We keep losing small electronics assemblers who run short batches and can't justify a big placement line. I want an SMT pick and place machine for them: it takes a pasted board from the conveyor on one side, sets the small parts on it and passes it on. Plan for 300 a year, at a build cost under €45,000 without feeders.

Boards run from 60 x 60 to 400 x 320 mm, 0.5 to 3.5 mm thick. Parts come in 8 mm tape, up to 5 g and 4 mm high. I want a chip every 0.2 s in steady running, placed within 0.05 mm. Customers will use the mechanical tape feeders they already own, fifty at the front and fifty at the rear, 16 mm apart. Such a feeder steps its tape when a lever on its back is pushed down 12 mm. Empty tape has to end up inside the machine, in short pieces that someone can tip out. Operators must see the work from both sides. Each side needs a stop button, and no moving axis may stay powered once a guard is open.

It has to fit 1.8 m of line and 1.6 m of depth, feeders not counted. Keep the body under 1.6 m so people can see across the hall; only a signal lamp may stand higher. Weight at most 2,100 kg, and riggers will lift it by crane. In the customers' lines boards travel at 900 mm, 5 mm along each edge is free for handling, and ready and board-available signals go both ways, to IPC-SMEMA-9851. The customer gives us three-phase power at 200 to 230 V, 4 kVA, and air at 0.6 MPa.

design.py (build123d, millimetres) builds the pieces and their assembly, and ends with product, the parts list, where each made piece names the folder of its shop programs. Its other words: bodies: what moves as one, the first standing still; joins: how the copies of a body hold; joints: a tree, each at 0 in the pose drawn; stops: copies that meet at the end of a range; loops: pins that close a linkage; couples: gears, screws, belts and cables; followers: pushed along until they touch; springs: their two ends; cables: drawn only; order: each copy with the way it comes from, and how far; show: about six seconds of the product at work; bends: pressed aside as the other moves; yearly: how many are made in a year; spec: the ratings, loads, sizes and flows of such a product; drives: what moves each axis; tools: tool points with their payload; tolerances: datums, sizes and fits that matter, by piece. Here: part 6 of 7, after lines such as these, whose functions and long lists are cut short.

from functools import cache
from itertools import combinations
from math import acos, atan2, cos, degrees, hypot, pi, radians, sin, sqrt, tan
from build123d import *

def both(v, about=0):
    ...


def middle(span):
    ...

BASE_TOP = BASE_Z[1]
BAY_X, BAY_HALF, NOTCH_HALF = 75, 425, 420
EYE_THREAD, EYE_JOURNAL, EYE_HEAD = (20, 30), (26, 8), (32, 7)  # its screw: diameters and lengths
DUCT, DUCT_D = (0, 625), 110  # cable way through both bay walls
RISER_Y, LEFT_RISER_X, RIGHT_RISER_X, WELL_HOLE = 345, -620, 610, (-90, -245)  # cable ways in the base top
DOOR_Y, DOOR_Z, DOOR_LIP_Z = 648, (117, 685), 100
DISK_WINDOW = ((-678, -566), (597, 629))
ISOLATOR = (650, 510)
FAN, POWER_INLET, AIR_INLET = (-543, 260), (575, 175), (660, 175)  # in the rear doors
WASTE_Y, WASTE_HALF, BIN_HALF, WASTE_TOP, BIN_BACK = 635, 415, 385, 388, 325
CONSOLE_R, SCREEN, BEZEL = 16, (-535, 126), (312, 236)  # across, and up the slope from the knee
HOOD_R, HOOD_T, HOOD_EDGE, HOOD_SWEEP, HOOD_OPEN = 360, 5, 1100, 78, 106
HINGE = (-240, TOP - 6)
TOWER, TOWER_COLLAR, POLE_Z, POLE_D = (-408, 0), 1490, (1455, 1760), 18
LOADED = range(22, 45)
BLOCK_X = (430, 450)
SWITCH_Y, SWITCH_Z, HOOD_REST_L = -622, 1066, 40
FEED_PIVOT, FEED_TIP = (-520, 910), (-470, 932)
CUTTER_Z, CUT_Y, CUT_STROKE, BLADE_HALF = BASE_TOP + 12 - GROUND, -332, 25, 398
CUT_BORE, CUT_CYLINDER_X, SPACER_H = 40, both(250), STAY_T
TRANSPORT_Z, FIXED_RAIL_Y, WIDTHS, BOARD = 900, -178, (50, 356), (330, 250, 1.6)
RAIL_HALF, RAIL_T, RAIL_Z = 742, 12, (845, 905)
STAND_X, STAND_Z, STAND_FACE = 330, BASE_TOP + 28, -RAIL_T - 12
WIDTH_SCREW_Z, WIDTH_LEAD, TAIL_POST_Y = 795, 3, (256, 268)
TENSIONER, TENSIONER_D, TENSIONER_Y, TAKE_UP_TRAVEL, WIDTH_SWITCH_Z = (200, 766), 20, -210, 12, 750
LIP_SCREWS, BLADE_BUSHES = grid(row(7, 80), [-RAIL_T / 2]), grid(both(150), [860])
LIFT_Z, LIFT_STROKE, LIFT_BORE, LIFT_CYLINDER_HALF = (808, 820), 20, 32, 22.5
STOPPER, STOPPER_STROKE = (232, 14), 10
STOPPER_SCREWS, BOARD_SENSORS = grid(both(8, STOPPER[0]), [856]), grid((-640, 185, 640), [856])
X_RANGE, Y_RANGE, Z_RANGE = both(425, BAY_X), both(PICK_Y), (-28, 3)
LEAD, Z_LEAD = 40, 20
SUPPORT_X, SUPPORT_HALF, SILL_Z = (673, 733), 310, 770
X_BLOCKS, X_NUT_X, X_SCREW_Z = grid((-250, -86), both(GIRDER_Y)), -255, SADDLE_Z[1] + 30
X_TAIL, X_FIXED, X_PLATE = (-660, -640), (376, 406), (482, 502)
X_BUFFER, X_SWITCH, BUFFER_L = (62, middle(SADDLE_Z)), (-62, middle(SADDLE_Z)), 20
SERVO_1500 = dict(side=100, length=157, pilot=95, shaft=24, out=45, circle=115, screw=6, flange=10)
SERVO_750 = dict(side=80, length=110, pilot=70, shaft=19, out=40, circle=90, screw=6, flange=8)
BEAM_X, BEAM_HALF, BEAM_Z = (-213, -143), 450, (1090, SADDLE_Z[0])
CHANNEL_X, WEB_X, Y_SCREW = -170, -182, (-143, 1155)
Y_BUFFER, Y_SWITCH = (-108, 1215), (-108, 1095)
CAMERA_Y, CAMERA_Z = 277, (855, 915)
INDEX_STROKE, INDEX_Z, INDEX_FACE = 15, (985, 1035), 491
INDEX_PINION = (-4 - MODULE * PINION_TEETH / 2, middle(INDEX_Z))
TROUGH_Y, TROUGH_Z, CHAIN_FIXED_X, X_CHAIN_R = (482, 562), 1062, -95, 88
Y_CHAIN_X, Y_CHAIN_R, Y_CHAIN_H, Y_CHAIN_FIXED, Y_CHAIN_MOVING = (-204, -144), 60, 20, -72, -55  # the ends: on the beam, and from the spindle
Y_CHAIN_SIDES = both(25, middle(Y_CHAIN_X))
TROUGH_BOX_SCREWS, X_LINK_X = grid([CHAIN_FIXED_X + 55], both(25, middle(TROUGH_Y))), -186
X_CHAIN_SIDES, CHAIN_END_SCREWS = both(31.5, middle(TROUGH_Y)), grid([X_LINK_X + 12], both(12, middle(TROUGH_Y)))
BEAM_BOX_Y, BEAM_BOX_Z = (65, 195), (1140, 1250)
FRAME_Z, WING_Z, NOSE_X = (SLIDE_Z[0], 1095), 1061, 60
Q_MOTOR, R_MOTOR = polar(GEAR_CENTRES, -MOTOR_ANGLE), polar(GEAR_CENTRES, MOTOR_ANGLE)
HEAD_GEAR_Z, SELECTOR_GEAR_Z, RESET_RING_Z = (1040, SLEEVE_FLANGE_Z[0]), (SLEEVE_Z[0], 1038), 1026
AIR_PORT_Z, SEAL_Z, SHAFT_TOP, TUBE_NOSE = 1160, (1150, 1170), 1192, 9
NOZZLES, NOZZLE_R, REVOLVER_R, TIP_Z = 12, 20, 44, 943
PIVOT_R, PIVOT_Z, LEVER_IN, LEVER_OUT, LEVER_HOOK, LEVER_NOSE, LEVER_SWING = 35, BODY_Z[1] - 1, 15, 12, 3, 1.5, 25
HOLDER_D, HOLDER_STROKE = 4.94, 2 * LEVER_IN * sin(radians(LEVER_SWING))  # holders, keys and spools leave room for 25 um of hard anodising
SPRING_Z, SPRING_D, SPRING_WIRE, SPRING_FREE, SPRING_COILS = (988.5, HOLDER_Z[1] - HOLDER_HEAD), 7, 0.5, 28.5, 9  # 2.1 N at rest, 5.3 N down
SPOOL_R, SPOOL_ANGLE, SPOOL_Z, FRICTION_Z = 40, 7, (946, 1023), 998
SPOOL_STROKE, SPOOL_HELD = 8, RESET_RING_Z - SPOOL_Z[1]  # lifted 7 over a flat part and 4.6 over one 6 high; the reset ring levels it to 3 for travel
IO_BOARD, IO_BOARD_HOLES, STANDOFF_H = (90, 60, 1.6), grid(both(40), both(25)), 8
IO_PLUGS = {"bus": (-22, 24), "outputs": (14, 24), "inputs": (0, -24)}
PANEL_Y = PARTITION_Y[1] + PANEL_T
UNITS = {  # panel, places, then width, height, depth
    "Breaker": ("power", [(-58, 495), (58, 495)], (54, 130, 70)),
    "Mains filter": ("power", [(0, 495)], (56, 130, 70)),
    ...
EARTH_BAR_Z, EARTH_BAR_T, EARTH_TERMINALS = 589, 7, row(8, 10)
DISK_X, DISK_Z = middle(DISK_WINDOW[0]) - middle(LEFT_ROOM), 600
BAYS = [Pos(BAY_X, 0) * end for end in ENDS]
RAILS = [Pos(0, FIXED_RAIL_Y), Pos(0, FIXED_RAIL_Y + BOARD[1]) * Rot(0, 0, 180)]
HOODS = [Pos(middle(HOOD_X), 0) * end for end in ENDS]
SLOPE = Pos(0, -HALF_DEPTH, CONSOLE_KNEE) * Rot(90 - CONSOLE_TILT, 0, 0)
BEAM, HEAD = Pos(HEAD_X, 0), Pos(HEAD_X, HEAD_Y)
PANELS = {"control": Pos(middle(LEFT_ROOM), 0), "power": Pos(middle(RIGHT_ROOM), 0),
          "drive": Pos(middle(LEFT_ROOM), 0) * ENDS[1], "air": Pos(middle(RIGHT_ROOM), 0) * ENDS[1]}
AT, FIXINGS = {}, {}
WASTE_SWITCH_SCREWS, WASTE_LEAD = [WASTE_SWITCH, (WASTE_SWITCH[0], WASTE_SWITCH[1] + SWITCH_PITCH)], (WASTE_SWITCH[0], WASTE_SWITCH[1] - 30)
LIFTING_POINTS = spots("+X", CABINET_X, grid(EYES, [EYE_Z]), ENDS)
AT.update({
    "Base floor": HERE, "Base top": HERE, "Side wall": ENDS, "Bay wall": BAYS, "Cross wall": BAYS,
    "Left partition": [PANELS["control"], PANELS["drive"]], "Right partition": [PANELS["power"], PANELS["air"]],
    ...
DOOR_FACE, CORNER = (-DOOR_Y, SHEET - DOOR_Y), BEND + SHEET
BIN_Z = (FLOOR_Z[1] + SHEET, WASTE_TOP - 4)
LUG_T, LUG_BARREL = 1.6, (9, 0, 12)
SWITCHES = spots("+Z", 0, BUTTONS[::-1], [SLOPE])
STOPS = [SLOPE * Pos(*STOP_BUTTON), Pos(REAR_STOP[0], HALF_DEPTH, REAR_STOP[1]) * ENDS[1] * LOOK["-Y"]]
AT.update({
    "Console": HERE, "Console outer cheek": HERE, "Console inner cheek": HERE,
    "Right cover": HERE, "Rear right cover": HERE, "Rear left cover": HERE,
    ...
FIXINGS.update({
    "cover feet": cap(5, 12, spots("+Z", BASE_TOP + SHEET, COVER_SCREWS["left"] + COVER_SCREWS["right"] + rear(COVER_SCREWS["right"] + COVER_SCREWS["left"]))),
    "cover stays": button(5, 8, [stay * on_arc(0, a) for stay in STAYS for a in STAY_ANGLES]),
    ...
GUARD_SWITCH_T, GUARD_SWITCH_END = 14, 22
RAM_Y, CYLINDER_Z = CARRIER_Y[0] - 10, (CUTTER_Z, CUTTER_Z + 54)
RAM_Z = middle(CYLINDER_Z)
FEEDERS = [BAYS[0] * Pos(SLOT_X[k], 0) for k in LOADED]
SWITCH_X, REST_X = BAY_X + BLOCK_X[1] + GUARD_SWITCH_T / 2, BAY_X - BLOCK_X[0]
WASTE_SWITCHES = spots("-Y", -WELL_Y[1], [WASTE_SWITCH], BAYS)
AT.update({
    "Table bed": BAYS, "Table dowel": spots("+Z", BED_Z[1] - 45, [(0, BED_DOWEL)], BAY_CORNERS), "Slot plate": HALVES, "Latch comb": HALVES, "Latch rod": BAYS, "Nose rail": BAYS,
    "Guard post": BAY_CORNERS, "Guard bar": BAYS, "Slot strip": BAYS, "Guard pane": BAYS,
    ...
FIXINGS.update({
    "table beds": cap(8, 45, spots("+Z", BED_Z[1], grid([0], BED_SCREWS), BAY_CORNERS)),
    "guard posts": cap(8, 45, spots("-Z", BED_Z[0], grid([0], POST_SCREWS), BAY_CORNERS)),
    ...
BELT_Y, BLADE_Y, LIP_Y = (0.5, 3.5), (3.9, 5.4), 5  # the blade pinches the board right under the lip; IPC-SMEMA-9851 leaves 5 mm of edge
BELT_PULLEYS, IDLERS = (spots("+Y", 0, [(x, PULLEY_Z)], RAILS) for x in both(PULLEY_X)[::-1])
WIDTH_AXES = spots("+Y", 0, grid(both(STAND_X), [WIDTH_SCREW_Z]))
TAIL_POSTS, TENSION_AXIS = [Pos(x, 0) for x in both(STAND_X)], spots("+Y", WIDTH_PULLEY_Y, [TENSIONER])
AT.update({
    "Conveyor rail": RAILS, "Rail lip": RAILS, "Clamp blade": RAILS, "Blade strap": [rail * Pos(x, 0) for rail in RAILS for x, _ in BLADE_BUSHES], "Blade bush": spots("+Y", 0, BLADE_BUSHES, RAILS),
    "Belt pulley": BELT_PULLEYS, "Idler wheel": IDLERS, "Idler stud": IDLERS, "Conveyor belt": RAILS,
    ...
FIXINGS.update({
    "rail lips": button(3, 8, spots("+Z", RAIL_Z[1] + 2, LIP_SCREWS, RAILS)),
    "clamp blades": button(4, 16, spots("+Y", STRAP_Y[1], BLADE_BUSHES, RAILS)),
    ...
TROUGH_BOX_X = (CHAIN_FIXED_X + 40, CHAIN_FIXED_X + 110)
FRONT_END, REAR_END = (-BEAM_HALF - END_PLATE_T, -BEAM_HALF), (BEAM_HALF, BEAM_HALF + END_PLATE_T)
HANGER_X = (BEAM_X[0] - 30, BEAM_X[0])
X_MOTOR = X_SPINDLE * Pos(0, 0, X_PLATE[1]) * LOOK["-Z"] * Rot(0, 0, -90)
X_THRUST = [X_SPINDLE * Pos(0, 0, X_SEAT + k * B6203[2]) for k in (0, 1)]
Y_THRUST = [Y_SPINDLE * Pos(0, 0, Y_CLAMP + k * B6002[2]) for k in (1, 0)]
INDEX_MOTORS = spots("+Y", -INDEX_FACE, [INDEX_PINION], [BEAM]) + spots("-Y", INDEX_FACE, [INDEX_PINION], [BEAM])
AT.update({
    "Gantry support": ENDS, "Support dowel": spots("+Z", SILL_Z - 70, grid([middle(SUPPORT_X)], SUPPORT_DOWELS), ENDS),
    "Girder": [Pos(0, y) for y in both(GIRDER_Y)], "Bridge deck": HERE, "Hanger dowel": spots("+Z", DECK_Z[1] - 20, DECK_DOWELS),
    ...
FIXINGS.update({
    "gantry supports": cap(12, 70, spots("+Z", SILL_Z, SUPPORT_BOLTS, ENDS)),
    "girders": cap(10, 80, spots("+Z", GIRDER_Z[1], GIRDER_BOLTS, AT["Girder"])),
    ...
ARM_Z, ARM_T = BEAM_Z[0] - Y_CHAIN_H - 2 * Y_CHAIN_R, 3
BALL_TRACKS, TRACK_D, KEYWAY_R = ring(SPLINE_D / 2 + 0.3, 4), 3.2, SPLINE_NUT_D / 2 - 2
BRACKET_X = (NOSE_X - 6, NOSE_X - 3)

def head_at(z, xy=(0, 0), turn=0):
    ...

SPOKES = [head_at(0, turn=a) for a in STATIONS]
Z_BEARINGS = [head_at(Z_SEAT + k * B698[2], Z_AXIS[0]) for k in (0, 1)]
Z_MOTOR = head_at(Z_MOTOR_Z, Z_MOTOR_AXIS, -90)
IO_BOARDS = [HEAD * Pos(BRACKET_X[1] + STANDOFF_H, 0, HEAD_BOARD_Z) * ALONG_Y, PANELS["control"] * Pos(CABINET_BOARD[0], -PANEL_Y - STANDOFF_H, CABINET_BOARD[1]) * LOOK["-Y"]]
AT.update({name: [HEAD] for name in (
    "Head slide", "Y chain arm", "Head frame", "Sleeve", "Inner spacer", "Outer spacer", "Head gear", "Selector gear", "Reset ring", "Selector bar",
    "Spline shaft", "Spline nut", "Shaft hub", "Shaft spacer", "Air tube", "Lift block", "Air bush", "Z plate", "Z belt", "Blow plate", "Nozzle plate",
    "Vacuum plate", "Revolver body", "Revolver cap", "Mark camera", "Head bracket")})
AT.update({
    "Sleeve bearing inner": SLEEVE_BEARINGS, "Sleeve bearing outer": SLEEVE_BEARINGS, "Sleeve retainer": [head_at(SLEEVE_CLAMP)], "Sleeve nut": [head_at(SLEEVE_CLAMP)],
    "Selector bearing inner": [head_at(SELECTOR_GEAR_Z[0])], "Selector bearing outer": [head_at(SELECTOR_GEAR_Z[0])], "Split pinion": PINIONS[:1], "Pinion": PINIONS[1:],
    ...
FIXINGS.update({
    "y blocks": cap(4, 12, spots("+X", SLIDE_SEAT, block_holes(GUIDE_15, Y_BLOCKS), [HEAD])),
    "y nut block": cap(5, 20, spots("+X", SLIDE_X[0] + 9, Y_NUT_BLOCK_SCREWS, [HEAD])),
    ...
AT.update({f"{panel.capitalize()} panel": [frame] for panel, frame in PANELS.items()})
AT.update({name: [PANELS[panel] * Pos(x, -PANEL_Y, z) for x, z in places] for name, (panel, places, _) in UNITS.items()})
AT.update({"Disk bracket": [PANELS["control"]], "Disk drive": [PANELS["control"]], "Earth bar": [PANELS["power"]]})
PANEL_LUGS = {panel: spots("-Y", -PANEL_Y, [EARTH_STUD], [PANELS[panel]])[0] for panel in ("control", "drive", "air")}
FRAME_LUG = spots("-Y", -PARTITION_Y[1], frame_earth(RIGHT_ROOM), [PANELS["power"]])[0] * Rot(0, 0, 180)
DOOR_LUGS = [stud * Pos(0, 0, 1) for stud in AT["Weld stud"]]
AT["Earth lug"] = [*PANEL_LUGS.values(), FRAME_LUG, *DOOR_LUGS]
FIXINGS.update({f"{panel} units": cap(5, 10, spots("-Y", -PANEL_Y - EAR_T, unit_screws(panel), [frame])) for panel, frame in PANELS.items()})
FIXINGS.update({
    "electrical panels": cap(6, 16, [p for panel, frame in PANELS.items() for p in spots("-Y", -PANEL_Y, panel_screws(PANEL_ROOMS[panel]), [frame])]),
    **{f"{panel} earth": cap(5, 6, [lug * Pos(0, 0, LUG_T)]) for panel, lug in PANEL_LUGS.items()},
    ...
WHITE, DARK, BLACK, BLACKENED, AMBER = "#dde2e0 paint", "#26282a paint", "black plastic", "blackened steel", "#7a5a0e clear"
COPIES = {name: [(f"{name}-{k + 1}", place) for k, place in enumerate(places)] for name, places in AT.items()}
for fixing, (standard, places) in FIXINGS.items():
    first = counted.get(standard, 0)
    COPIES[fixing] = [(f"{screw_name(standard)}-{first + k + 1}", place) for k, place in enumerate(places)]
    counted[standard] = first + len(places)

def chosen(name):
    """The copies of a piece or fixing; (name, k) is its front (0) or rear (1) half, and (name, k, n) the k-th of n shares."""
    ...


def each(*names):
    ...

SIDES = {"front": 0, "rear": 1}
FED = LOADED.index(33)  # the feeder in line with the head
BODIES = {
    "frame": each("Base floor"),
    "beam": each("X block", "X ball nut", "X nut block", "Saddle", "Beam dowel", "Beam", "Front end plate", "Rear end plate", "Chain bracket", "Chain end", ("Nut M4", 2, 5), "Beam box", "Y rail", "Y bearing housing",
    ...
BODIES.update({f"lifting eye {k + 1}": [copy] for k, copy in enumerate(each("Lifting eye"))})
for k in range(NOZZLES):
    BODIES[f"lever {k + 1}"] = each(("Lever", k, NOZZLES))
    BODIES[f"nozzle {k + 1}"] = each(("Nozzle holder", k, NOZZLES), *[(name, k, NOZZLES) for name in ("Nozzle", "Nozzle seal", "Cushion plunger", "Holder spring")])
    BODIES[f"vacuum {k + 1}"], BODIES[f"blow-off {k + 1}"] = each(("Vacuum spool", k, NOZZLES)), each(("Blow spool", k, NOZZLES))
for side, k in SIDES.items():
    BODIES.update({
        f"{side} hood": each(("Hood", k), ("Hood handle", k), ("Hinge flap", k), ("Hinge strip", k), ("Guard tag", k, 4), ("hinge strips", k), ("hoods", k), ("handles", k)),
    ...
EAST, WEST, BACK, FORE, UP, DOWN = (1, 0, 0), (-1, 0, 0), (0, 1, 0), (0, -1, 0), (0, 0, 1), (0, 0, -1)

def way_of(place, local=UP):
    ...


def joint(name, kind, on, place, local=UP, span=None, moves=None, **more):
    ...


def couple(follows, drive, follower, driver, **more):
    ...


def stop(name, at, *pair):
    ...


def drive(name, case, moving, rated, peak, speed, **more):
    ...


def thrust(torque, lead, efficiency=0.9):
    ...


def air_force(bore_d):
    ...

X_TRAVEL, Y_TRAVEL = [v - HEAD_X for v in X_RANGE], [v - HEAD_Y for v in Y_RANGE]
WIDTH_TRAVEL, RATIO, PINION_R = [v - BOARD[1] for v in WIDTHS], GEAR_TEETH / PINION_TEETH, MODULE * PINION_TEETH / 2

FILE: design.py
JOINTS = [
    joint("x", "slide", "frame", BEAM * Pos(X_NUT_X, 0, X_SCREW_Z), EAST, X_TRAVEL, "beam"),
    joint("y", "slide", "beam", HEAD * Pos(Y_SCREW[0], 0, Y_SCREW[1]), BACK, Y_TRAVEL, "slide"),
    joint("z", "slide", "slide", head_at(AIR_PORT_Z), UP, Z_RANGE, "lift block"),
    joint("head rotation", "hinge", "slide", head_at(middle(FRAME_Z)), moves="sleeve"),
    joint("revolver", "hinge", "lift block", head_at(AIR_PORT_Z)),
    joint("selector", "hinge", "slide", head_at(middle(SELECTOR_GEAR_Z))),
    joint("x screw", "hinge", "frame", X_THRUST[0]), joint("y screw", "hinge", "beam", Y_THRUST[0]),
    joint("z screw", "hinge", "slide", Z_BEARINGS[0]), joint("z rotor", "hinge", "slide", Z_MOTOR),
    joint("rotation rotor", "hinge", "slide", head_at(WING_Z, Q_MOTOR)), joint("selector rotor", "hinge", "slide", head_at(WING_Z, R_MOTOR)),
    joint("width", "slide", "frame", Pos(0, FIXED_RAIL_Y + BOARD[1], WIDTH_SCREW_Z), BACK, WIDTH_TRAVEL, "rear rail"),
    *[joint(name, "hinge", "frame", axis * Pos(0, 0, FIXED_RAIL_Y - RAIL_T)) for name, axis in zip(("first width screw", "second width screw"), WIDTH_AXES)],
    joint("width idler", "hinge", "frame", TENSION_AXIS[0] * Pos(0, 0, 6)),
    joint("lift", "slide", "frame", Pos(0, 0, LIFT_Z[0]), UP, (0, LIFT_STROKE)),
    joint("stopper", "slide", "frame", AT["Stopper pin"][0] * Pos(0, 0, 860), UP, (0, STOPPER_STROKE)),
    joint("board", "slide", "frame", AT["Work board"][0], EAST, (-900, 900), loose=True),
    joint("isolator", "hinge", "frame", AT["Isolator knob"][0], UP, holds_by=each("Isolator knob", "Isolator plate")),  # it snaps to 0 and 90 inside the switch
    joint("feed lever", "hinge", "frame", FEEDERS[FED] * Pos(0, *FEED_PIVOT), WEST, (0, 15)),
    *[joint(f"lifting eye {k + 1}", "hinge", "frame", place * Pos(0, 0, EYE_JOURNAL[1] / 2)) for k, place in enumerate(LIFTING_POINTS)],
]

for k, spoke in enumerate(SPOKES):
    JOINTS += [joint(f"lever {k + 1}", "hinge", "revolver", spoke * Pos(PIVOT_R, 0, PIVOT_Z), FORE, (0, 2 * LEVER_SWING)),
               joint(f"nozzle {k + 1}", "slide", "revolver", spoke * Pos(NOZZLE_R, 0, SPRING_Z[0]), DOWN, (0, HOLDER_STROKE))]
    JOINTS += [joint(f"{valve} {k + 1}", "slide", "revolver", AT[spool_name][k] * Pos(0, 0, FRICTION_Z), UP, (0, SPOOL_STROKE),
                     after={"z": SPOOL_HELD - SPOOL_STROKE}, holds_by=[f"{spool_name}-{k + 1}", "Friction ring-1"])
               for valve, spool_name in (("vacuum", "Vacuum spool"), ("blow-off", "Blow spool"))]
LOOPS = [{"between": ["sleeve", "revolver"], "type": "slot", "at": list(head_at(middle(FRAME_Z), BALL_TRACKS[0]).position), "axis": EAST, "along": UP}]
COUPLES = [
    couple("x screw", "x", "X ball screw", "X ball nut", ratio=-360 / LEAD, unit=True),
    couple("y screw", "y", "Y ball screw", "Y ball nut", ratio=-360 / LEAD, unit=True),
    couple("z screw", "z", "Z ball screw", "Z ball nut", ratio=-360 / Z_LEAD, unit=True),
    couple("z rotor", "z screw", ("Z pulley", 1), "Z pulley", belt="Z belt-1"),
    couple("rotation rotor", "head rotation", "Split pinion", "Head gear", ratio=-RATIO),
    couple("selector rotor", "selector", "Pinion", "Selector gear", ratio=-RATIO),
    couple("first width screw", "width", "Driven width screw", "Width nut", ratio=-360 / WIDTH_LEAD, unit=True),
    couple("second width screw", "first width screw", ("Width pulley", 1), "Width pulley", belt="Width belt-1"),
    couple("width idler", "first width screw", "Tension wheel", "Width pulley", belt="Width belt-1"),
]
FOLLOWERS = [{"joint": "feed lever", "between": BODIES["feed lever"] + ["Index rack-1"], "toward": -1}]
for n in range(1, NOZZLES + 1):
    FOLLOWERS += [{"joint": f"lever {n}", "between": [f"Lever-{n}", "Selector bar-1"], "toward": -1},
                  {"joint": f"nozzle {n}", "between": [f"Cushion plunger-{n}", f"Lever-{n}"], "toward": -1}]
SPRINGS = [{"copy": name, "from": ["revolver", list(place.position)], "to": [f"nozzle {k + 1}", list((place * Pos(0, 0, SPRING_Z[1] - SPRING_Z[0])).position)]}
           for k, (name, place) in enumerate(COPIES["Holder spring"])]
STOPS_AT = [
    stop("x", X_TRAVEL[0], "Saddle", "X buffer"), stop("x", X_TRAVEL[1], "Saddle", ("X buffer", 1)),
    stop("y", Y_TRAVEL[0], "Head slide", "Y buffer"), stop("y", Y_TRAVEL[1], "Head slide", ("Y buffer", 1)),
    stop("z", Z_RANGE[0], "Lift block", "Small buffer"), stop("z", Z_RANGE[1], "Z ball nut", "Z ball screw"),
    stop("width", WIDTH_TRAVEL[0], "Width nut", "Driven width screw"), stop("width", WIDTH_TRAVEL[1], "Width block", "Tail post"),
    *[stop("lift", at, "Lift piston", "Lift cylinder") for at in (0, LIFT_STROKE)],
    *[stop("stopper", at, "Stopper pin", "Stopper cylinder") for at in (0, STOPPER_STROKE)],
]
DRIVES = [
    drive("x", "X motor", "X rotor", thrust(4.9, LEAD), thrust(14.7, LEAD), 1500),
    drive("y", "Y motor", "Y rotor", thrust(2.39, LEAD), thrust(7.16, LEAD), 1500),
    drive("z", "Z motor", "Z rotor", thrust(0.318, Z_LEAD, 0.85), thrust(0.955, Z_LEAD, 0.85), 1000, brake=True),
    drive("head rotation", "Rotation motor", "Rotation rotor", 0.318 * RATIO * 0.95, 0.955 * RATIO * 0.95, 1500),
    drive("selector", "Selector motor", "Selector rotor", 0.159 * RATIO * 0.95, 0.477 * RATIO * 0.95, 1500),
    drive("width", ("Stepper", 2, 3), ("Stepper rotor", 2, 3), thrust(0.3, WIDTH_LEAD, 0.35), thrust(0.45, WIDTH_LEAD, 0.35), 30),
    drive("lift", "Lift cylinder", "Lift piston", air_force(LIFT_BORE), air_force(LIFT_BORE), 70),
    drive("stopper", "Stopper cylinder", "Stopper pin", air_force(10), air_force(10), 100),
]
for side, k in SIDES.items():
    carrier, housing = ("frame", "rear rail")[k], f"{side.capitalize()} index housing"
    JOINTS += [
        joint(f"{side} hood", "hinge", "frame", HOODS[k] * Pos(0, *HINGE), WEST, (0, HOOD_OPEN), holds_by=[each(("Hinge flap", k))[0], each(("Hinge leaf", k))[0]]),
        joint(f"{side} waste box", "slide", "frame", BAYS[k] * Pos(0, -WASTE_Y, BIN_Z[0]), FORE, (0, 340), loose=True),
        joint(f"{side} cutter", "slide", "frame", BAYS[k] * Pos(0, RAM_Y, RAM_Z), BACK, (0, CUT_STROKE)),
        joint(f"{side} index", "slide", "beam", AT["Index rack"][k] * Pos(0, 0, INDEX_PINION[1]), DOWN, (0, INDEX_STROKE)),
        joint(f"{side} index rotor", "hinge", "beam", Pos(INDEX_MOTORS[k].position), BACK),
        joint(f"{side} belt", "hinge", carrier, Pos(BELT_PULLEYS[k].position), BACK), joint(f"{side} idler", "hinge", carrier, Pos(IDLERS[k].position), BACK),
        joint(f"{side} clamp", "slide", carrier, RAILS[k] * Pos(0, BLADE_Y[0], BLADE_BUSHES[0][1]), UP, (0, LIFT_STROKE)),
    ]
    COUPLES += [couple(f"{side} index rotor", f"{side} index", ("Pinion", 1 + k, 3), ("Index rack", k), ratio=degrees(1 / PINION_R)),
                couple(f"{side} idler", f"{side} belt", ("Idler wheel", k), ("Belt pulley", k), belt=f"Conveyor belt-{k + 1}")]
    FOLLOWERS += [{"joint": f"{side} clamp", "between": each(("Clamp blade", k), "Lift plate"), "toward": -1}]
    STOPS_AT += [stop(f"{side} hood", HOOD_OPEN, ("Hood", k), "Roof"),
                 *[stop(f"{side} cutter", at, ("Cutter ram", k), ("Cutter cylinder", k)) for at in (0, CUT_STROKE)],
                 stop(f"{side} index", 0, ("Rack pin", 2 * k, 4), housing), stop(f"{side} index", INDEX_STROKE, ("Rack pin", 2 * k + 1, 4), housing)]
    DRIVES += [drive(f"{side} index", ("Index motor", k), ("Index rotor", k), 159 / PINION_R * 0.95, 477 / PINION_R * 0.95, 400),
               drive(f"{side} belt", ("Stepper", k, 3), ("Stepper rotor", k, 3), 0.3, 0.45, 1840),
               # two cylinders on one valve push each cutter, against 450 N from a full bank; one is listed
               drive(f"{side} cutter", ("Cutter cylinder", 2 * k, 4), ("Cutter ram", 2 * k, 4), air_force(CUT_BORE), air_force(CUT_BORE), 125)]

# ---------------------------------------------------------------- order of assembly


def put(names, way=UP, travel=60, **more):
    """Copies that come in together along a direction of the machine."""
    return [{"put": each(*names) if isinstance(names, list) else each(names), "from": list(way), "travel": travel, **more}]


def singly(name, way=UP, travel=60, **more):
    return [{"put": [copy], "from": list(way), "travel": travel, **more} for copy in each(name)]


def fit(*names, way=UP, travel=None, after=None):
    """Screws, and other copies that come in along an axis of their own; `after` is the way on from there, out of the machine."""
    steps = []
    for name in names:
        key = name if isinstance(name, str) else name[0]
        far = travel or (int(FIXINGS[key][0].split("x")[1]) + 2 if key in FIXINGS else 40)
        ways = {}
        for copy, place in chosen(name):
            ways.setdefault(tuple(way_of(place, way)), []).append(copy)
        steps += [{"put": copies, **({"path": [[far * v for v in w], *after]} if after else {"from": list(w), "travel": far})} for w, copies in ways.items()]
    return steps


def unit(name, steps, way=UP, travel=100, path=None):
    """Built aside, and then put in."""
    return [{"group": name, "steps": steps}, {"put": ["@" + name], **({"path": path} if path else {"from": list(way), "travel": travel})}]


def rings(name, way, travel=60, k=0, of=1):
    return put([(f"{name} inner", k, of), (f"{name} outer", k, of)], way, travel)


def pair_of(name, way, travel=60):
    return rings(name, way, travel, 0, 2) + rings(name, way, travel, 1, 2)


OUT, IN = (FORE, BACK), (BACK, FORE)
base_steps = (
    put("Base floor") + put("Foot boss") + put("Bay wall", UP, 50) + put("Cross wall", UP, 620) + put(["Left partition", "Right partition"], UP, 620)
    + fit("Side wall", way=EAST) + [s for k in (0, 1) for s in put([("Left door frame", k), ("Right door frame", k)], OUT[k])]
    + put("Base top") + put("Table block") + [s for k in (0, 1) for s in put(("Trim bracket", k), OUT[k])]
    + put("Foot stud", DOWN, 130) + put("Foot nut", DOWN, 90) + put("Foot pad", DOWN, 30)
    + [s for k, way in enumerate((EAST, WEST)) for s in put([("Lifting eye", k), ("Lifting eye screw", k)], way, 40)]
)
bay_steps, table_steps = {}, []
for side, k in SIDES.items():
    of = lambda *names: [(name, k) for name in names]
    bay_steps[side] = (
        put(("Waste runner", k), OUT[k], 320) + fit(("waste runners", k)) + put(("Guard switch", 2 + k, 4), OUT[k], 360) + fit(("guard switches", 2 + k, 4))
        + put(("Chute", k), OUT[k], 360) + fit(("chutes", k)) + singly(("Lower panel", k), OUT[k]) + singly(("Upper panel", k), OUT[k])
        + fit(("centre panels", k), travel=40, after=[[0, 0, 400]])
        + unit(f"{side} cutter", put(("Cutter bed", k))
               + put(of("Cutter cylinder", "Cutter ram")) + fit(("cutter cylinders", k)) + put(("Blade carrier", k)) + fit(("cutter rams", k)) + put(("Tape pad", k), IN[k])
               + put(("Moving blade", k)) + fit(("moving blades", k)) + put(("Cutter gib", k)) + fit(("cutter gibs", k)) + put(("Fixed blade", k)))
        + fit(("cutter beds", k)) + put(("Guide spacer", k)) + put(("Tape guide", k)) + fit(("fixed blades", k))
    )
    table_steps += unit(f"{side} table", put(("Table bed", k)) + singly(("Slot plate", k)) + put(("Nose rail", k)) + put(("Guard post", k))
                        + fit(*of("slot plates", "nose rails", "guard posts")) + singly(("Latch comb", k), OUT[k]) + fit(("latch combs", k))
                        + put(("Latch rod", k), OUT[k]) + fit(("latch rods", k))
                        + unit(f"{side} guard", put(("Guard bar", k)) + put(("Slot strip", k), OUT[k]) + put(("Guard pane", k), IN[k]) + fit(*of("slot strips", "guard panes")), UP, 180)
                        + fit(("guard bars", k)) + put([("Guard switch", k, 4), ("Hood rest", k)], EAST) + fit(("guard switches", k, 4), ("hood rests", k))
                        + fit(*of("Feeder emitter", "Feeder receiver"), way=DOWN)
                        + put([("Hood bumper", k, 4), ("Hood bumper", 2 + k, 4)])) + put(("Table dowel", k), UP, 50) + fit(("table beds", k))


def rail_steps(k):
    of = lambda *names: [(name, k) for name in names]
    fittings = (put(["Stopper cylinder", "Stopper pin"], BACK) + put("Board sensor", BACK) + put(["Nozzle station", "Reject box"], FORE) + put("Stripper plate")
                + fit("stopper", "board sensors", "nozzle station", "stripper plate", "reject box"))
    return (put(("Conveyor rail", k)) + put([("Stepper", k, 3), ("Stepper rotor", k, 3)], OUT[k]) + fit(("belt motors", k)) + put(("Belt pulley", k), IN[k]) + fit(("belt pulleys", k))
            + put(of("Idler stud", "Idler wheel"), IN[k]) + put(("Conveyor belt", k), IN[k], in_place="wound") + put(("Blade bush", k), IN[k]) + put(("Clamp blade", k), IN[k]) + put(("Blade strap", k), IN[k])
            + fit(("clamp blades", k)) + put(("Rail lip", k)) + fit(("rail lips", k)) + (fittings if k == 0 else []))


conveyor_steps = (
    put("Lift bush") + fit("lift bushes") + put(["Lift cylinder", "Lift piston"]) + fit("lift cylinder") + put("Lift post", UP, 80)
    + unit("lift plate", put("Lift plate") + put("Support pin")) + fit("lift plate")
    + put("Width rail") + fit("width rails") + put("Width block", FORE, 330) + put("Stand riser")
    + [s for k, screw in enumerate(("Driven width screw", "Second width screw")) for s in unit(
        f"width screw {k + 1}", put([screw, ("Width nut", k)]) + put(("Conveyor stand", 3 - k, 4), FORE, 330)
        + unit(f"front stand {k + 1}", put(("Conveyor stand", k, 4)) + put([("Width bearing", k), ("Width bearing ring", k)], FORE), FORE))]
    + fit("front stands", "rear stands", "width flanges") + put("Width pulley", FORE, 20)
    + unit("tensioner", put("Tension bracket") + put(["Tension stud", "Tension wheel"], FORE) + fit(("Nut M5", 4, 5)), FORE) + fit("tension bracket") + put("Width belt", FORE, in_place="wound")
    + unit("width motor", put(("Tail post", 0)) + put([("Stepper", 2, 3), ("Stepper rotor", 2, 3)], BACK) + fit("width motor") + put("Width coupling", FORE, 30), path=[[0, 10.5, 0], [0, 0, 120]])
    + unit("width tail", put(("Tail post", 1)) + rings("Tail bearing", BACK), path=[[0, 10, 0], [0, 0, 120]]) + fit("tail posts") + fit("Width switch", travel=25)
    + [s for side, k in SIDES.items() for s in unit(f"{side} rail", rail_steps(k))] + fit("rails on stands")
)
revolver_steps = (
    put("Revolver body") + put("Holder spring") + put("Nozzle holder", UP, 70) + put("Cushion plunger", UP, 20)
    + [s for k in range(NOZZLES) for s in unit(f"lever {k + 1}", put(("Lever", k, NOZZLES)) + fit(("Lever pin", k, NOZZLES), travel=8), UP, 20)]
    + put(["Vacuum spool", "Blow spool"], UP, 75)
    + unit("spindle", put(["Spline shaft", "Spline nut"]) + put("Shaft hub", DOWN) + put("Revolver cap", DOWN) + fit("shaft flange"), UP, 30)
    + put("Vacuum plate", DOWN) + put("Nozzle plate", DOWN) + put("Blow plate", DOWN) + put("Stack dowel", DOWN) + fit("revolver stack")
    + put("Friction ring", DOWN)
    + [s for k in range(NOZZLES) for s in unit(f"nozzle {k + 1}", put(("Nozzle", k, NOZZLES)) + put(("Nozzle seal", k, NOZZLES), UP, 5), DOWN, 10)]
    + unit("air tube", put("Air tube") + put("Tube bush") + put("Tube seal", UP, 10), UP, 240)
)
head_steps = (
    put("Head frame") + rings("Sleeve bearing", UP, 60, 0, 2) + put("Outer spacer") + put("Inner spacer") + rings("Sleeve bearing", UP, 60, 1, 2)
    + put("Sleeve retainer") + fit("sleeve retainer") + put("Small buffer")
    + put(["Rotation motor", "Rotation rotor"]) + put(["Selector motor", "Selector rotor"]) + fit("head motors") + put(["Split pinion", ("Pinion", 0, 3)], DOWN) + fit(("pinions", 0))
    + unit("sleeve", put("Sleeve") + put("Head gear", DOWN) + fit("head gear") + unit("selector gear", put("Selector gear") + rings("Selector bearing", DOWN), DOWN)
           + put("Reset ring", DOWN) + fit("reset ring") + unit("revolver", revolver_steps, DOWN, 180) + fit("spline nut"), DOWN, 160) + put("Sleeve nut", UP, 110)
    + put("Selector bar", FORE) + fit("selector bar") + put("Lift block", UP, 70) + rings("Shaft bearing", UP, 70, 0, 2) + put("Shaft spacer", UP, 70)
    + unit("air bush", put("Air bush") + singly("Shaft seal", UP, 40), UP, 70) + rings("Shaft bearing", UP, 60, 1, 2) + fit(("Air elbow", 0), travel=10)
    + put("Shaft nut") + put("Air cap") + fit("air cap") + put(("Air elbow", 1)) + put(["Z ball screw", "Z ball nut"], UP, 70) + fit("z nut")
    + put("Mark camera", EAST) + fit("mark camera") + put("Head bracket", EAST) + fit("head bracket") + put(["Head valves", "Head sockets"], EAST) + fit("head valves")
    + put(("Board spacer", 0), EAST) + put(("IO board", 0), EAST) + fit(("io boards", 0))
)
beam_steps = (
    put("Beam") + put("Y rail", EAST) + fit("y rails") + put(("Y block", 0), FORE, 450) + put(("Y block", 1), BACK, 500)
    + unit("y screw", put(["Y ball screw", "Y ball nut"]) + put("Y nut block", FORE, 460) + fit("y nut")
           + unit("y bearings", put("Y bearing housing") + pair_of("Y thrust", FORE) + put("Y retainer", FORE) + fit("y retainer"), FORE)
           + put("Y lock nut", FORE) + put("Y coupling", FORE), EAST) + fit("y housing")
    + put("Head slide", EAST) + fit("y blocks", "y nut block")
    + put("Head dowel", EAST) + unit("head", head_steps, EAST) + fit("head frame") + put(("Y chain end", 0), DOWN) + fit(("y chain ends", 0))
    + unit("y chain arm", put("Y chain arm") + put(("Y chain end", 1)) + fit(("y chain ends", 1), ("Nut M4", 3, 5)), DOWN) + fit("y chain arm")
    + unit("z drive", put("Z plate") + put(["Z motor", "Z rotor"], DOWN) + fit("z motor", ("Nut M4", 4, 5)) + put("Z switch", UP, 70), UP, 140) + fit("z plate")
    + pair_of("Z bearing", UP, 40) + put("Z retainer") + fit("z retainer") + put("Z lock nut") + unit("z belt", put("Z pulley") + put("Z belt", in_place="wound"), UP, 20)
    + unit("front end", put("Front end plate") + put(("Y buffer", 0), BACK) + put(("Y switch", 0), FORE), FORE)
    + unit("rear end", put("Rear end plate") + put(("Y buffer", 1), FORE) + put(("Y switch", 1), BACK) + rings("Y tail", BACK), BACK) + fit("end plates")
    + put(["Y motor", "Y rotor"], FORE) + fit("y motor") + put("Chain bracket", BACK) + fit("chain bracket") + put("Chain end") + fit("chain end", ("Nut M4", 2, 5), travel=12)
    + [s for side, k in SIDES.items() for s in unit(
        f"{side} index", put(f"{side.capitalize()} index housing")
        + unit(f"{side} index motor", put([("Index motor", k), ("Index rotor", k)]) + put(("Pinion", 1 + k, 3), IN[k]) + fit(("pinions", 2 + k, 4)), OUT[k]) + fit(("index motors", k))
        + unit(f"{side} rack", put(("Index rack", k)) + put(("Rack pin", k), OUT[k]), IN[k]), OUT[k])] + fit("index housings")
    + put("Camera hanger", WEST) + fit("camera hangers") + put("Part camera", EAST) + fit("part cameras") + put("Saddle") + put("Beam dowel") + fit("beam")
)
bridge_steps = (
    put("Bridge deck") + put("Girder", DOWN) + put("X rail", DOWN) + fit("x rails") + put(("X block", 0), WEST, 700) + put(("X block", 1), EAST, 420)
    + unit("x screw", put(["X ball screw", "X ball nut"]) + put("X nut block", WEST, 660) + fit("x nut")
           + unit("x bearings", put("X bearing housing") + pair_of("X thrust", EAST) + put("X retainer", EAST) + fit("x retainer"), EAST)
           + put("X lock nut", EAST) + put("X coupling", EAST) + unit("x tail", put("X tail housing") + rings("X tail", WEST), WEST)
           + unit("x motor", put("X motor plate") + put(["X motor", "X rotor"], EAST) + fit("x motor") + put([("X buffer", 1), ("X switch", 1)], WEST), EAST), DOWN, 140)
    + put("Hanger dowel") + fit("x hangers") + unit("beam", beam_steps, DOWN) + fit("x blocks", "x nut block") + put("Beam box", DOWN, 140) + fit("beam box")
)
cabinet_steps = []
for panel, k in (("control", 0), ("power", 0), ("drive", 1), ("air", 1)):
    on_panel = [name for name, (on, _, _) in UNITS.items() if on == panel] + ["Earth bar"] * (panel == "power")
    lug = [("Earth lug", list(PANEL_LUGS).index(panel), 6)] if panel in PANEL_LUGS else []
    steps = put(f"{panel.capitalize()} panel") + put(on_panel + lug, OUT[k]) + fit(f"{panel} units", f"{panel} earth")
    if panel == "control":
        steps += (put(("Board spacer", 1), FORE) + put(("IO board", 1), FORE) + fit(("io boards", 1))
                  + unit("disk", put("Disk bracket") + put("Disk drive") + fit("disk drive"), FORE) + fit("disk bracket"))
    cabinet_steps += unit(f"{panel} panel", steps, OUT[k], 260)


def cover_feet(k):
    """The screws of a corner cover come in through the window of the gantry support."""
    steps = []
    for copy, place in chosen(("cover feet", k, 4)):
        x, y, _ = place.position
        right, back = x / abs(x), y / abs(y)
        path = [[0, 0, 30], [715 * right - x, 0, 0], [0, 400 * back - y, 0], [-75 * right, 0, 0], [0, -400 * back, 0], [0, 0, 70], [260 * right, 0, 0]]
        steps.append({"put": [copy], "path": path})
    return steps


cover_steps = (
    unit("console", put("Console") + put("Console outer cheek", WEST) + put("Console inner cheek", EAST) + [{**s, "put": each("Touch screen", "Screen glass")} for s in fit("Touch screen", travel=50)]
         + put("Console stay", DOWN) + fit("console stay", "screen") + [{**s, "put": each("Push button", "Green button lens", "Amber button lens")} for s in fit("Push button")]
         + fit("Selector switch", "Button nut", ("Stop plate", 0)) + fit(("Stop button", 0), ("Panel nut", 0, 4), travel=45), path=[[0, -70, 0], [0, 0, 720]])
    + cover_feet(0)
    + [s for k, name in enumerate(("Right cover", "Rear right cover", "Rear left cover")) for s in unit(
        name.lower(), put(name) + put(("Curved cheek", k, 3), WEST if k == 2 else EAST) + put(("Cover stay", k, 3), DOWN) + fit(("cover stays", k, 3))
        + (fit(("Stop plate", 1)) + fit(("Stop button", 1), ("Panel nut", 1, 4), travel=45) if k == 2 else []), OUT[k > 0], 450) + cover_feet(k + 1)]
    + [s for k in (0, 1) for s in put(("Trim", k), OUT[k])] + fit("trims")
    + [s for side, k in SIDES.items() for s in put([("Hinge leaf", k), ("Hinge flap", k)])] + fit("hinges") + put("Roof spacer")
    + unit("roof", put("Roof") + put("Roof grommet", DOWN, 10)) + fit("roof")
    + put("Tower base") + fit("tower") + put("Tower pole") + put(["Tower lamp", "Green lens", "Amber lens", "Red lens"]) + fit("pole")
    + fit("Side pillar") + fit("Side panel", way=EAST) + fit("side panels")
    + [s for side, k in SIDES.items() for s in unit(f"{side} hood", put(("Hood", k)) + put([("Hinge strip", k), ("Guard tag", k, 4)], DOWN)
                                                   + fit(("hinge strips", k), ("Hood handle", k), ("handles", k)), UP, 320)] + fit("hoods")
    + fit("Door pillar") + put("Left door", FORE)
    + unit("right door", put("Right door") + fit(("Weld stud", 0), ("Earth lug", 4, 6), ("Nut M5", 2, 5)) + put("Isolator", BACK) + put(["Isolator plate", "Isolator knob"], FORE) + fit("isolator"), FORE)
    + unit("rear left door", put("Rear left door") + put(["Fan", "Line socket"], FORE) + fit("fan", "line sockets"), BACK)
    + unit("rear right door", put("Rear right door") + fit(("Weld stud", 1), ("Earth lug", 5, 6), ("Nut M5", 3, 5), "Inlet gland", "Air cock", ("Panel nut", 1)), BACK) + fit("door tops", "door lips")
    + [s for side, k in SIDES.items() for s in unit(f"{side} waste box", put(("Waste bin", k)) + put(("Waste back", k), IN[k]) + put(("Guard tag", 2 + k, 4), IN[k])
                                                   + put(("Waste front", k), OUT[k]) + fit(("waste fronts", k), ("Nut M4", k, 5)), OUT[k], 340)]
)
ORDER = (
    base_steps + bay_steps["rear"] + conveyor_steps + bay_steps["front"] + table_steps
    + unit("left support", put(("Gantry support", 1)) + put([("X buffer", 0), ("X switch", 0)], EAST), WEST) + put(("Gantry support", 0), EAST, 100)
    + [s for k, x in enumerate((100, -100)) for s in fit(("Support dowel", k), ("gantry supports", k), travel=72, after=[[x, 0, 0]])]
    + put("Trough post") + fit("trough post") + unit("bridge", bridge_steps, UP, 560) + fit("girders") + unit("trough", put("Cable trough") + put("Trough box") + fit("trough box")) + fit("trough", ("Nut M5", 0, 5), ("Nut M5", 1, 5))
    + cabinet_steps + fit("electrical panels", ("Earth lug", 3, 6), "frame earth") + cover_steps
    + [s for k in range(len(LOADED)) for s in unit(f"feeder {k + 1}", put([(name, k, len(LOADED)) for name in ("Feeder", "Feed lever", "Take-up reel", "Tape clip")])
                                                   + put(("Tape reel", k, len(LOADED)), EAST, 15), FORE, 340)]
    + put("Work board", WEST, 720)
)

# ---------------------------------------------------------------- cables and hoses

DATUMS = {"beam": BEAM, "slide": HEAD, "lift block": HEAD}
LEAD_GREY, POWER, SIGNAL, HOSE, EARTH = "#5a5e62 plastic", "#d8701c plastic", "black rubber", "#3c8ad8 plastic", "#8cb820 plastic"
LANES = {"control": -624, "power": -556, "drive": 602, "air": 604}  # where cables rise in front of each panel
CABLES = []


def to_x(v):
    return 0, v


def to_y(v):
    return 1, v


def to_z(v):
    return 2, v


def run(body, start, *moves):
    """The corners of a run, about its body's datum. A body's name among the moves says what carries the corners after it."""
    datum = lambda: list(DATUMS.get(body, Location()).position)
    at = [u + v for u, v in zip(start, datum())]
    corners = [(body, Vector(*at))]
    for move in moves:
        if isinstance(move, str):
            body = move
        else:
            at[move[0]] = move[1] + datum()[move[0]]
            corners.append((body, Vector(*at)))
    return corners


def cable(d, finish, corners, radius=0):
    """Lays a cable along corners, which it takes at five diameters' radius where the legs allow."""
    legs = [b[1] - a[1] for a, b in zip(corners, corners[1:])]
    room = [leg.length / (1 if k in (0, len(legs) - 1) else 2) for k, leg in enumerate(legs)]
    through = [(*corners[0], legs[0].normalized())]
    for k, (body, at) in enumerate(corners[1:-1]):
        cut, before, after = min(radius or 5 * d, room[k], room[k + 1]), legs[k].normalized(), legs[k + 1].normalized()
        through += [(body, at - before * cut, before), (body, at + after * cut, after)]
    through.append((*corners[-1], legs[-1].normalized()))
    through = [p for p, following in zip(through, through[1:]) if (p[1] - following[1]).length > 0.5] + through[-1:]
    CABLES.append({"d": d, "finish": finish, "through": [[body, [round(v, 1) for v in at], [round(v, 3) for v in way]] for body, at, way in through]})


def terminal(name, across=0, row_up=1, k=0):
    """From one of a unit's three rows of terminals out to its panel's lane."""
    panel, _, (_, h, d) = UNITS[name]
    return run("frame", (AT[name][k] * Pos(across, -d, row_up * h / 3)).position, to_y(LANES[panel]))


def io_plug(name, along=0, k=1):
    return (IO_BOARDS[k] * Pos(IO_PLUGS[name][0] + along, IO_PLUGS[name][1], IO_BOARD[2])).position


def io_terminal(name, along=0):
    return run("frame", io_plug(name, along), to_y(-470 - 2 * along))


def earth(k):
    """From one of the earth bar's terminals out to its panel's lane."""
    return run("frame", (PANELS["power"] * Pos(EARTH_TERMINALS[k], -PANEL_Y - EARTH_BAR_T - 3, EARTH_BAR_Z)).position, to_y(LANES["power"]))


def from_lug(lug, *moves):
    return run("frame", (lug * Pos(*LUG_BARREL)).position, *moves)


def jumper(d, finish, first, second):
    cable(d, finish, first + second[::-1])


def wire(d, finish, first, second, radius=0):
    """Joins two runs under the base top, through the partitions' windows and the bay walls' duct."""
    n, (a, b) = len(CABLES), (first[-1][1], second[-1][1])
    level = DUCT[1] - 11 + 8 * (n % 5)
    across = (300 if a.Y > 0 else -300) if a.Y * b.Y > 0 and a.X * b.X > 0 and min(abs(a.X), abs(b.X)) > 400 else 12 * (n // 5 % 5 - 2)
    crossing = [(a.X, across), (b.X, across)] if abs(a.X - b.X) > 7 * d else []
    cable(d, finish, first + [("frame", Vector(x, y, level)) for x, y in [(a.X, a.Y), *crossing, (b.X, b.Y)]] + second[::-1], radius)


# mains, 200 V and 24 V
BEHIND_DOOR = DOOR_FACE[1] + 70
cable(11, SIGNAL, run("frame", (POWER_INLET[0], DOOR_Y + 28, POWER_INLET[1]), to_y(595), to_z(662), to_y(0), to_x(ISOLATOR[0]), to_y(-600), to_z(ISOLATOR[1] + 36)))
cable(8, SIGNAL, run("frame", (ISOLATOR[0], BEHIND_DOOR, 533), to_y(-520), to_x(AT["Breaker"][0].position.X), to_y(-PANEL_Y - UNITS["Breaker"][2][2])))
cable(4, EARTH, run("frame", (ISOLATOR[0] - 5, BEHIND_DOOR, 540), to_y(LANES["power"])) + earth(7)[::-1])
for k, (panel, lug) in enumerate(PANEL_LUGS.items()):
    wire(4, EARTH, earth(1 + k), from_lug(lug, to_y(LANES[panel])))
jumper(4, EARTH, earth(6), from_lug(FRAME_LUG, to_y(LANES["power"]), to_z(EARTH_BAR_Z)))
jumper(4, EARTH, earth(0), from_lug(DOOR_LUGS[0], to_y(-600), to_x(earth(0)[0][1].X + 30), to_y(LANES["power"])))
wire(4, EARTH, earth(4), from_lug(DOOR_LUGS[1], to_y(LANES["air"])))
wire(4, EARTH, earth(5), terminal("Transformer", 45))
jumper(8, SIGNAL, terminal("Breaker", 0, -1), terminal("Mains filter", 0, -1))
wire(8, SIGNAL, terminal("Mains filter", 10, 0), terminal("Transformer", -35))
wire(8, POWER, terminal("Transformer", 10), terminal("Breaker", -10, 1, 1))
jumper(8, POWER, terminal("Breaker", -10, -1, 1), terminal("Contactor"))
jumper(7, POWER, terminal("Breaker", 10, -1, 1), terminal("Power supply", 25))
jumper(8, POWER, terminal("Contactor", 0, -1), terminal("Contactor", 0, -1, 1))
wire(8, POWER, terminal("Contactor", 0, 1, 1), terminal("X amplifier", 25))
AMPLIFIERS = [("X amplifier", 0), ("Y amplifier", 0)] + [("Small amplifier", k) for k in range(4, -1, -1)]
for (first, j), (second, k) in zip(AMPLIFIERS, AMPLIFIERS[1:]):
    jumper(7, POWER, terminal(first, 4, 0, j), terminal(second, -4, 0, k))
    jumper(4, LEAD_GREY, terminal(first, 8, -1, j), terminal(second, -8, -1, k))
wire(6, SIGNAL, terminal("Power supply", -30), terminal("Computer", 125))
jumper(5, SIGNAL, terminal("Power supply", -20), terminal("Contactor", 13))
jumper(5, SIGNAL, terminal("Contactor", 13, -1), terminal("Contactor", 13, -1, 1))
for across, load in ((14, terminal("Stepper driver", 20)), (8, terminal("Valve manifold", 6, 0)), (-9, terminal("Small amplifier", 12))):
    wire(5, SIGNAL, terminal("Contactor", across, 1, 1), load)
wire(4, SIGNAL, terminal("Power supply", -12), io_terminal("bus"))
wire(3, SIGNAL, terminal("Power supply", 14), run("frame", (FAN[0] + 45, 618, FAN[1] + 60)))
wire(4, SIGNAL, terminal("Power supply", 36), run("frame", (AT["Vacuum pump"][0] * Pos(20, -170, 25)).position, to_y(-592), to_x(-556)))
jumper(4, SIGNAL, terminal("Power supply", 48), terminal("Safety relay", 0, -1))

# controller and stop circuit
wire(5, LEAD_GREY, terminal("Computer", 115), terminal("X amplifier", -25, -1))
wire(4, LEAD_GREY, terminal("Computer", 105), terminal("Stepper driver", -20, -1))
jumper(4, LEAD_GREY, terminal("Computer", 45), run("frame", io_plug("bus", 5), to_y(LANES["control"])))
cable(4, LEAD_GREY, run("frame", (middle(DISK_WINDOW[0]), 155 - DOOR_Y, DISK_Z + 13), to_y(-465), to_x(-548), to_y(LANES["control"])) + terminal("Computer", -13)[::-1])
wire(4, LEAD_GREY, io_terminal("outputs"), terminal("Valve manifold"))
for k in (0, 1):
    jumper(3, LEAD_GREY, terminal("Safety relay", 4 - 8 * k, 0), terminal("Contactor", 0, 0, k))
wire(4, LEAD_GREY, terminal("Safety relay", -6, -1), terminal("Dump valve", -14))
wire(4, LEAD_GREY, terminal("Safety relay", 6, -1), terminal("Computer", 60))
wire(4, LEAD_GREY, terminal("Air unit", 12, 0.5), io_terminal("inputs", -8))
wire(5, LEAD_GREY, run("frame", (SLOPE * Pos(-650, SCREEN[1], -36)).position, to_y(-RISER_Y), to_z(BASE_TOP)), terminal("Computer", 0))
for k, place in enumerate(SWITCHES):
    wire(4, LEAD_GREY, run("frame", (place * Pos(0, 0, -32)).position, to_y(-RISER_Y - 15 + 5 * k), to_x(-678), to_z(BASE_TOP)), terminal("Computer", 8 + 5 * k))

wire(4, LEAD_GREY, run("frame", (STOPS[0] * Pos(0, 0, -40)).position, to_y(-RISER_Y), to_x(-668), to_z(BASE_TOP)), terminal("Safety relay", -6))
wire(4, LEAD_GREY, run("frame", (STOPS[1] * Pos(0, 0, -40)).position, to_y(590), to_x(-720), to_y(RISER_Y + 15), to_x(-675), to_z(BASE_TOP)), terminal("Safety relay", -2))
for side in (-1, 1):
    wire(4, LEAD_GREY, run("frame", (SWITCH_X, -side * SWITCH_Y, SWITCH_Z - 12), to_z(790), to_x(595), to_y(side * RISER_Y), to_z(BASE_TOP)), terminal("Safety relay", 4 + 2 * side))
for side, place in zip((-1, 1), WASTE_SWITCHES):
    wire(4, LEAD_GREY, run("frame", (place * Pos(0, -12, GUARD_SWITCH_T / 2)).position, to_z(WASTE_LEAD[1]), to_y(side * 250)), terminal("Safety relay", 7 * side, 0))
wire(5, LEAD_GREY, run("frame", (*TOWER, POLE_Z[1] + 10), to_z(1365), to_y(100), to_x(-663), to_z(1000), to_y(RISER_Y - 15), to_z(BASE_TOP)), io_terminal("outputs", 6))

# X axis, conveyor and cylinders
SENSOR_LEAD = 4  # three cores of 0.25 mm2 in one sheath: 24 V, 0 V and signal
for k, (d, finish) in enumerate(((9, POWER), (6, LEAD_GREY))):
    socket = (X_MOTOR * Pos(57, 0, 29 - 20 * k - SERVO_1500["length"])).position
    wire(d, finish, run("frame", socket, to_y(RISER_Y), to_z(BASE_TOP)), terminal("X amplifier", 8 - 16 * k))
wire(SENSOR_LEAD, LEAD_GREY, run("frame", (-SUPPORT_X[0] - 20, *X_SWITCH), to_x(-SUPPORT_X[1] - 11), to_z(1000), to_y(RISER_Y - 15), to_x(-650), to_z(BASE_TOP)),
     terminal("X amplifier", -20), 3 * SENSOR_LEAD)
wire(SENSOR_LEAD, LEAD_GREY, run("frame", (X_PLATE[1], *X_SWITCH), to_x(525), to_y(-110), to_x(640), to_y(15 - RISER_Y), to_z(BASE_TOP)), terminal("X amplifier", -26))
wire(SENSOR_LEAD, LEAD_GREY, run("frame", (STAND_X, TAIL_POST_Y[0] + 20, WIDTH_SWITCH_Z), to_y(290), to_x(585), to_y(RISER_Y - 15), to_z(BASE_TOP)), terminal("Stepper driver", -20))
SENSOR_Y = FIXED_RAIL_Y + 14
for k, (x, z) in enumerate(BOARD_SENSORS):
    away = (to_x(262), to_z(740), to_y(WELL_HOLE[1] - 12), to_x(WELL_HOLE[0] + 40)) if k == 1 else (to_z(760), to_x(x * 0.94), to_y(-15 - RISER_Y))
    wire(SENSOR_LEAD, LEAD_GREY, run("frame", (x, SENSOR_Y, z + 7), to_y(SENSOR_Y + 18), *away, to_z(BASE_TOP)), io_terminal("inputs", 4 * k))
STEPPER_BACKS = [(place * Pos(0, 0, -40)).position for place in AT["Stepper"]]
wire(4, SIGNAL, run("frame", STEPPER_BACKS[0], to_y(-243), to_x(660), to_y(-RISER_Y), to_z(BASE_TOP)), terminal("Stepper driver", 10))
wire(4, SIGNAL, run("rear rail", STEPPER_BACKS[1], to_y(140), to_z(790), to_y(-90), "frame", to_x(-SUPPORT_X[1] - 8), to_y(RISER_Y - 15), to_x(-678), to_z(BASE_TOP)), terminal("Stepper driver"))
wire(4, SIGNAL, run("frame", (AT["Stepper"][2] * Pos(0, -26, -33)).position, to_z(750), to_x(-575), to_y(RISER_Y - 15), to_z(BASE_TOP)), terminal("Stepper driver", -10))
cable(8, HOSE, run("frame", (AIR_INLET[0], DOOR_Y + 28, AIR_INLET[1]), to_y(590), to_z(280), to_y(PANEL_Y + UNITS["Air unit"][2][2])))
jumper(6, HOSE, terminal("Air unit", 20), terminal("Dump valve", 10))
jumper(6, HOSE, terminal("Dump valve", 0, -1), terminal("Valve manifold", 0, -1))
wire(6, HOSE, terminal("Dump valve", -6, 0), terminal("Blow-off regulator", 2))
for k, z in enumerate((BASE_TOP + 14, BASE_TOP + 46)):
    under_belt = (to_y(-60), to_z(BASE_TOP + 20)) * k
    wire(4, HOSE, run("frame", (0, -LIFT_CYLINDER_HALF, z), *under_belt, to_y(WELL_HOLE[1] + 14 - 8 * k), to_x(WELL_HOLE[0] - 20 * k), to_z(BASE_TOP)), terminal("Valve manifold", -22 + 5 * k))
for k, z in enumerate((848, 866)):
    wire(4, HOSE, run("frame", (STOPPER[0] + 13, FIXED_RAIL_Y + 11, z), to_x(275 + 8 * k), to_z(745 + 6 * k), to_y(WELL_HOLE[1] - 4), to_x(WELL_HOLE[0] + 25 - 8 * k), to_z(BASE_TOP)),
         terminal("Valve manifold", -10 + 5 * k))
for side in (-1, 1):
    for k in (0, 1):
        port = side * (475 - 25 * k), RAM_Z
        cable(4, HOSE, run("frame", (BAY_X + CUT_CYLINDER_X[0] + 60, *port), to_x(BAY_X + CUT_CYLINDER_X[1] - 60)))
        wire(4, HOSE, run("frame", (BAY_X + CUT_CYLINDER_X[1] + 60, *port), to_x(575 - 8 * k), to_y(side * RISER_Y), to_z(BASE_TOP)), terminal("Valve manifold", 12 + 2 * side + 8 * k))

# cylinder switches, feeder beams and line signals
wire(SENSOR_LEAD, LEAD_GREY, run("frame", (12, -LIFT_CYLINDER_HALF, BASE_TOP + 22), to_y(WELL_HOLE[1] - 20), to_x(WELL_HOLE[0] - 30), to_z(BASE_TOP)), io_terminal("inputs", -4))
for side in (-1, 1):
    switch = side * 435, RAM_Z + 15
    cable(SENSOR_LEAD, LEAD_GREY, run("frame", (BAY_X + CUT_CYLINDER_X[0] + 60, *switch), to_x(BAY_X + CUT_CYLINDER_X[1] - 60)))
    wire(SENSOR_LEAD, LEAD_GREY, run("frame", (BAY_X + CUT_CYLINDER_X[1] + 60, *switch), to_x(558), to_y(side * RISER_Y), to_z(BASE_TOP)), io_terminal("inputs", 11 * side))
for k, place in enumerate(AT["Feeder emitter"] + AT["Feeder receiver"]):
    tail = (place * Pos(0, 0, BLOCK_X[0] - BLOCK_X[1] - 8)).position
    right, back = tail.X / abs(tail.X), tail.Y / abs(tail.Y)
    wire(SENSOR_LEAD, LEAD_GREY, run("frame", tail, to_x(tail.X + 20 * right), to_z(805), to_y(back * (RISER_Y + 15)), to_x(605 * right), to_z(BASE_TOP)), terminal("Computer", -32 + 4 * k))
for k, place in enumerate(AT["Line socket"]):
    wire(5, LEAD_GREY, run("frame", (place * Pos(0, 0, -20)).position, to_y(LANES["drive"] + 8 * k)), terminal("Computer", 50 + 5 * k))

# under the trough to its box
FEEDS = [(POWER, terminal("Y amplifier", 12)), (LEAD_GREY, terminal("Y amplifier", -12)), (SIGNAL, terminal("Small amplifier", 6)),
         *[(finish, terminal("Small amplifier", across, 1, k)) for k in range(5) for finish, across in ((POWER, -1), (LEAD_GREY, -9))],
         (LEAD_GREY, terminal("Computer", 75)), (SIGNAL, terminal("Computer", 90)), (HOSE, terminal("Blow-off regulator", 12)),
         (HOSE, run("frame", (AT["Vacuum pump"][0] * Pos(0, -170, 10)).position, to_y(-602), to_x(-541)))]
for n, (finish, source) in enumerate(FEEDS):
    k, layer = divmod(n, 2)
    start = (CHAIN_FIXED_X + 71, middle(TROUGH_Y) + 32 - 7 * k, TROUGH_Z - 13 - 8 * layer)
    wire(6, finish, run("frame", start, to_x(-678 + 8 * k), to_y(RISER_Y - 5 + 10 * layer), to_z(BASE_TOP)), source)

# Inner layer: both hoses, and the power of indexes, Y and head. Outer layer: 24 V with the bus, cameras, and the encoders of indexes, Y and head.
X_RUNS, X_BEND = (TROUGH_Z + 16, TROUGH_Z + 16 + 2 * X_CHAIN_R), -440
X_LAYERS = {5: ((6, HOSE), (6, HOSE), (8, POWER), (8, POWER), (10, POWER)), -5: ((7, SIGNAL), (8, SIGNAL), (7, LEAD_GREY), (8, LEAD_GREY), (9, LEAD_GREY))}
for off, layer in X_LAYERS.items():
    for k, (d, finish) in enumerate(layer):
        cable(d, finish, run("frame", (TROUGH_BOX_X[0], middle(TROUGH_Y) + 20 - 10 * k, X_RUNS[0] + off), to_x(X_BEND + off), to_z(X_RUNS[1] - off),
                             "beam", to_x(-115 - off), to_z(1205 + off - 11 * k), to_x(-262 + off), to_y(BEAM_BOX_Y[1])), X_CHAIN_R)
for y in X_CHAIN_SIDES:
    for off in both(6):
        cable(12, BLACK, run("frame", (TROUGH_BOX_X[0], y, X_RUNS[0] + off), to_x(X_BEND + off), to_z(X_RUNS[1] - off), "beam", to_x(X_LINK_X)), X_CHAIN_R)

# on the beam
BEHIND_HANGERS = HANGER_X[0] - 7
for k, (d, finish) in enumerate(((7, POWER), (6, LEAD_GREY))):
    cable(d, finish, run("beam", (BEHIND_HANGERS - 8 - 8 * k, BEAM_BOX_Y[0], Y_SCREW[1]), to_y(FRONT_END[0] - SERVO_750["length"] + 29 - 20 * k), to_x(Y_SCREW[0] - 47)))
for side, end in zip((-1, 1), BEAM_BOX_Y):
    cable(6, SIGNAL, run("beam", (BEHIND_HANGERS - 16, end - side * 25, BEAM_BOX_Z[0]), to_z(1000), to_y(side * CAMERA_Y), to_z(middle(CAMERA_Z)), to_x(BEAM_X[0])))
    cable(SENSOR_LEAD, LEAD_GREY, run("beam", (Y_SWITCH[0], side * (REAR_END[1] + 8), Y_SWITCH[1]), to_y(side * (REAR_END[1] + 17)), to_x(BEHIND_HANGERS), to_z(1145), to_y(end)))
    for k, finish in enumerate((POWER, LEAD_GREY)):
        socket = (INDEX_PINION[0] + 27, side * (INDEX_FACE + 28 + 20 * k), INDEX_PINION[1])
        cable(4, finish, run("beam", socket, to_x(34 + 6 * k), to_y(side * (470 + 6 * k)), to_z(1070), to_x(BEHIND_HANGERS), to_z(1150 + 5 * k), to_y(end)))

Y_RUNS, Y_BEND = (BEAM_Z[0] - Y_CHAIN_H / 2, ARM_Z + Y_CHAIN_H / 2), 198
Y_LINES = [  # diameter, finish, x in the chain, place in the head frame's way, height across the head, and the end: x, height and y
    (10, POWER, -159, (-89, 26), 1185, (67, 1250, 30)), (9, LEAD_GREY, -169, (-78, 26), 1195, (76.5, 1250, 30)), (7, SIGNAL, -177.5, (-89.5, 37), 1205, (84, 1250, 30)),
    (6, HOSE, -184.5, (-83, 37), 1130, (72, 0, 24.5)), (6, HOSE, -191, (-76.5, 37), 1142, (82, 0, 24.5)),
]
for k, (d, finish, lane, (x, y), across, (end_x, end_z, end_y)) in enumerate(Y_LINES):
    corners = run("beam", (-238, BEAM_BOX_Y[0], 1235 - 12 * k), to_y(-198 + 12 * k), to_z(Y_RUNS[0]), to_x(lane), to_y(Y_BEND), to_z(Y_RUNS[1]),
                  "slide", to_y(-108 - 5 * k), to_x(x), to_y(y), to_z(across), to_y(y + 6 * d), to_x(end_x), *[to_z(end_z)] * bool(end_z), to_y(end_y))
    cable(d, finish, corners, Y_CHAIN_R)
for x in Y_CHAIN_SIDES:
    for off in both(5):
        cable(10, BLACK, run("beam", (x, Y_CHAIN_FIXED + 12, Y_RUNS[0] + off), to_y(Y_BEND + off), to_z(Y_RUNS[1] - off), "slide", to_y(Y_CHAIN_MOVING + 12)), Y_CHAIN_R)

# on the head
SOCKETS_X, VALVES_X = BRACKET_X[1] + 30, BRACKET_X[1] + 32
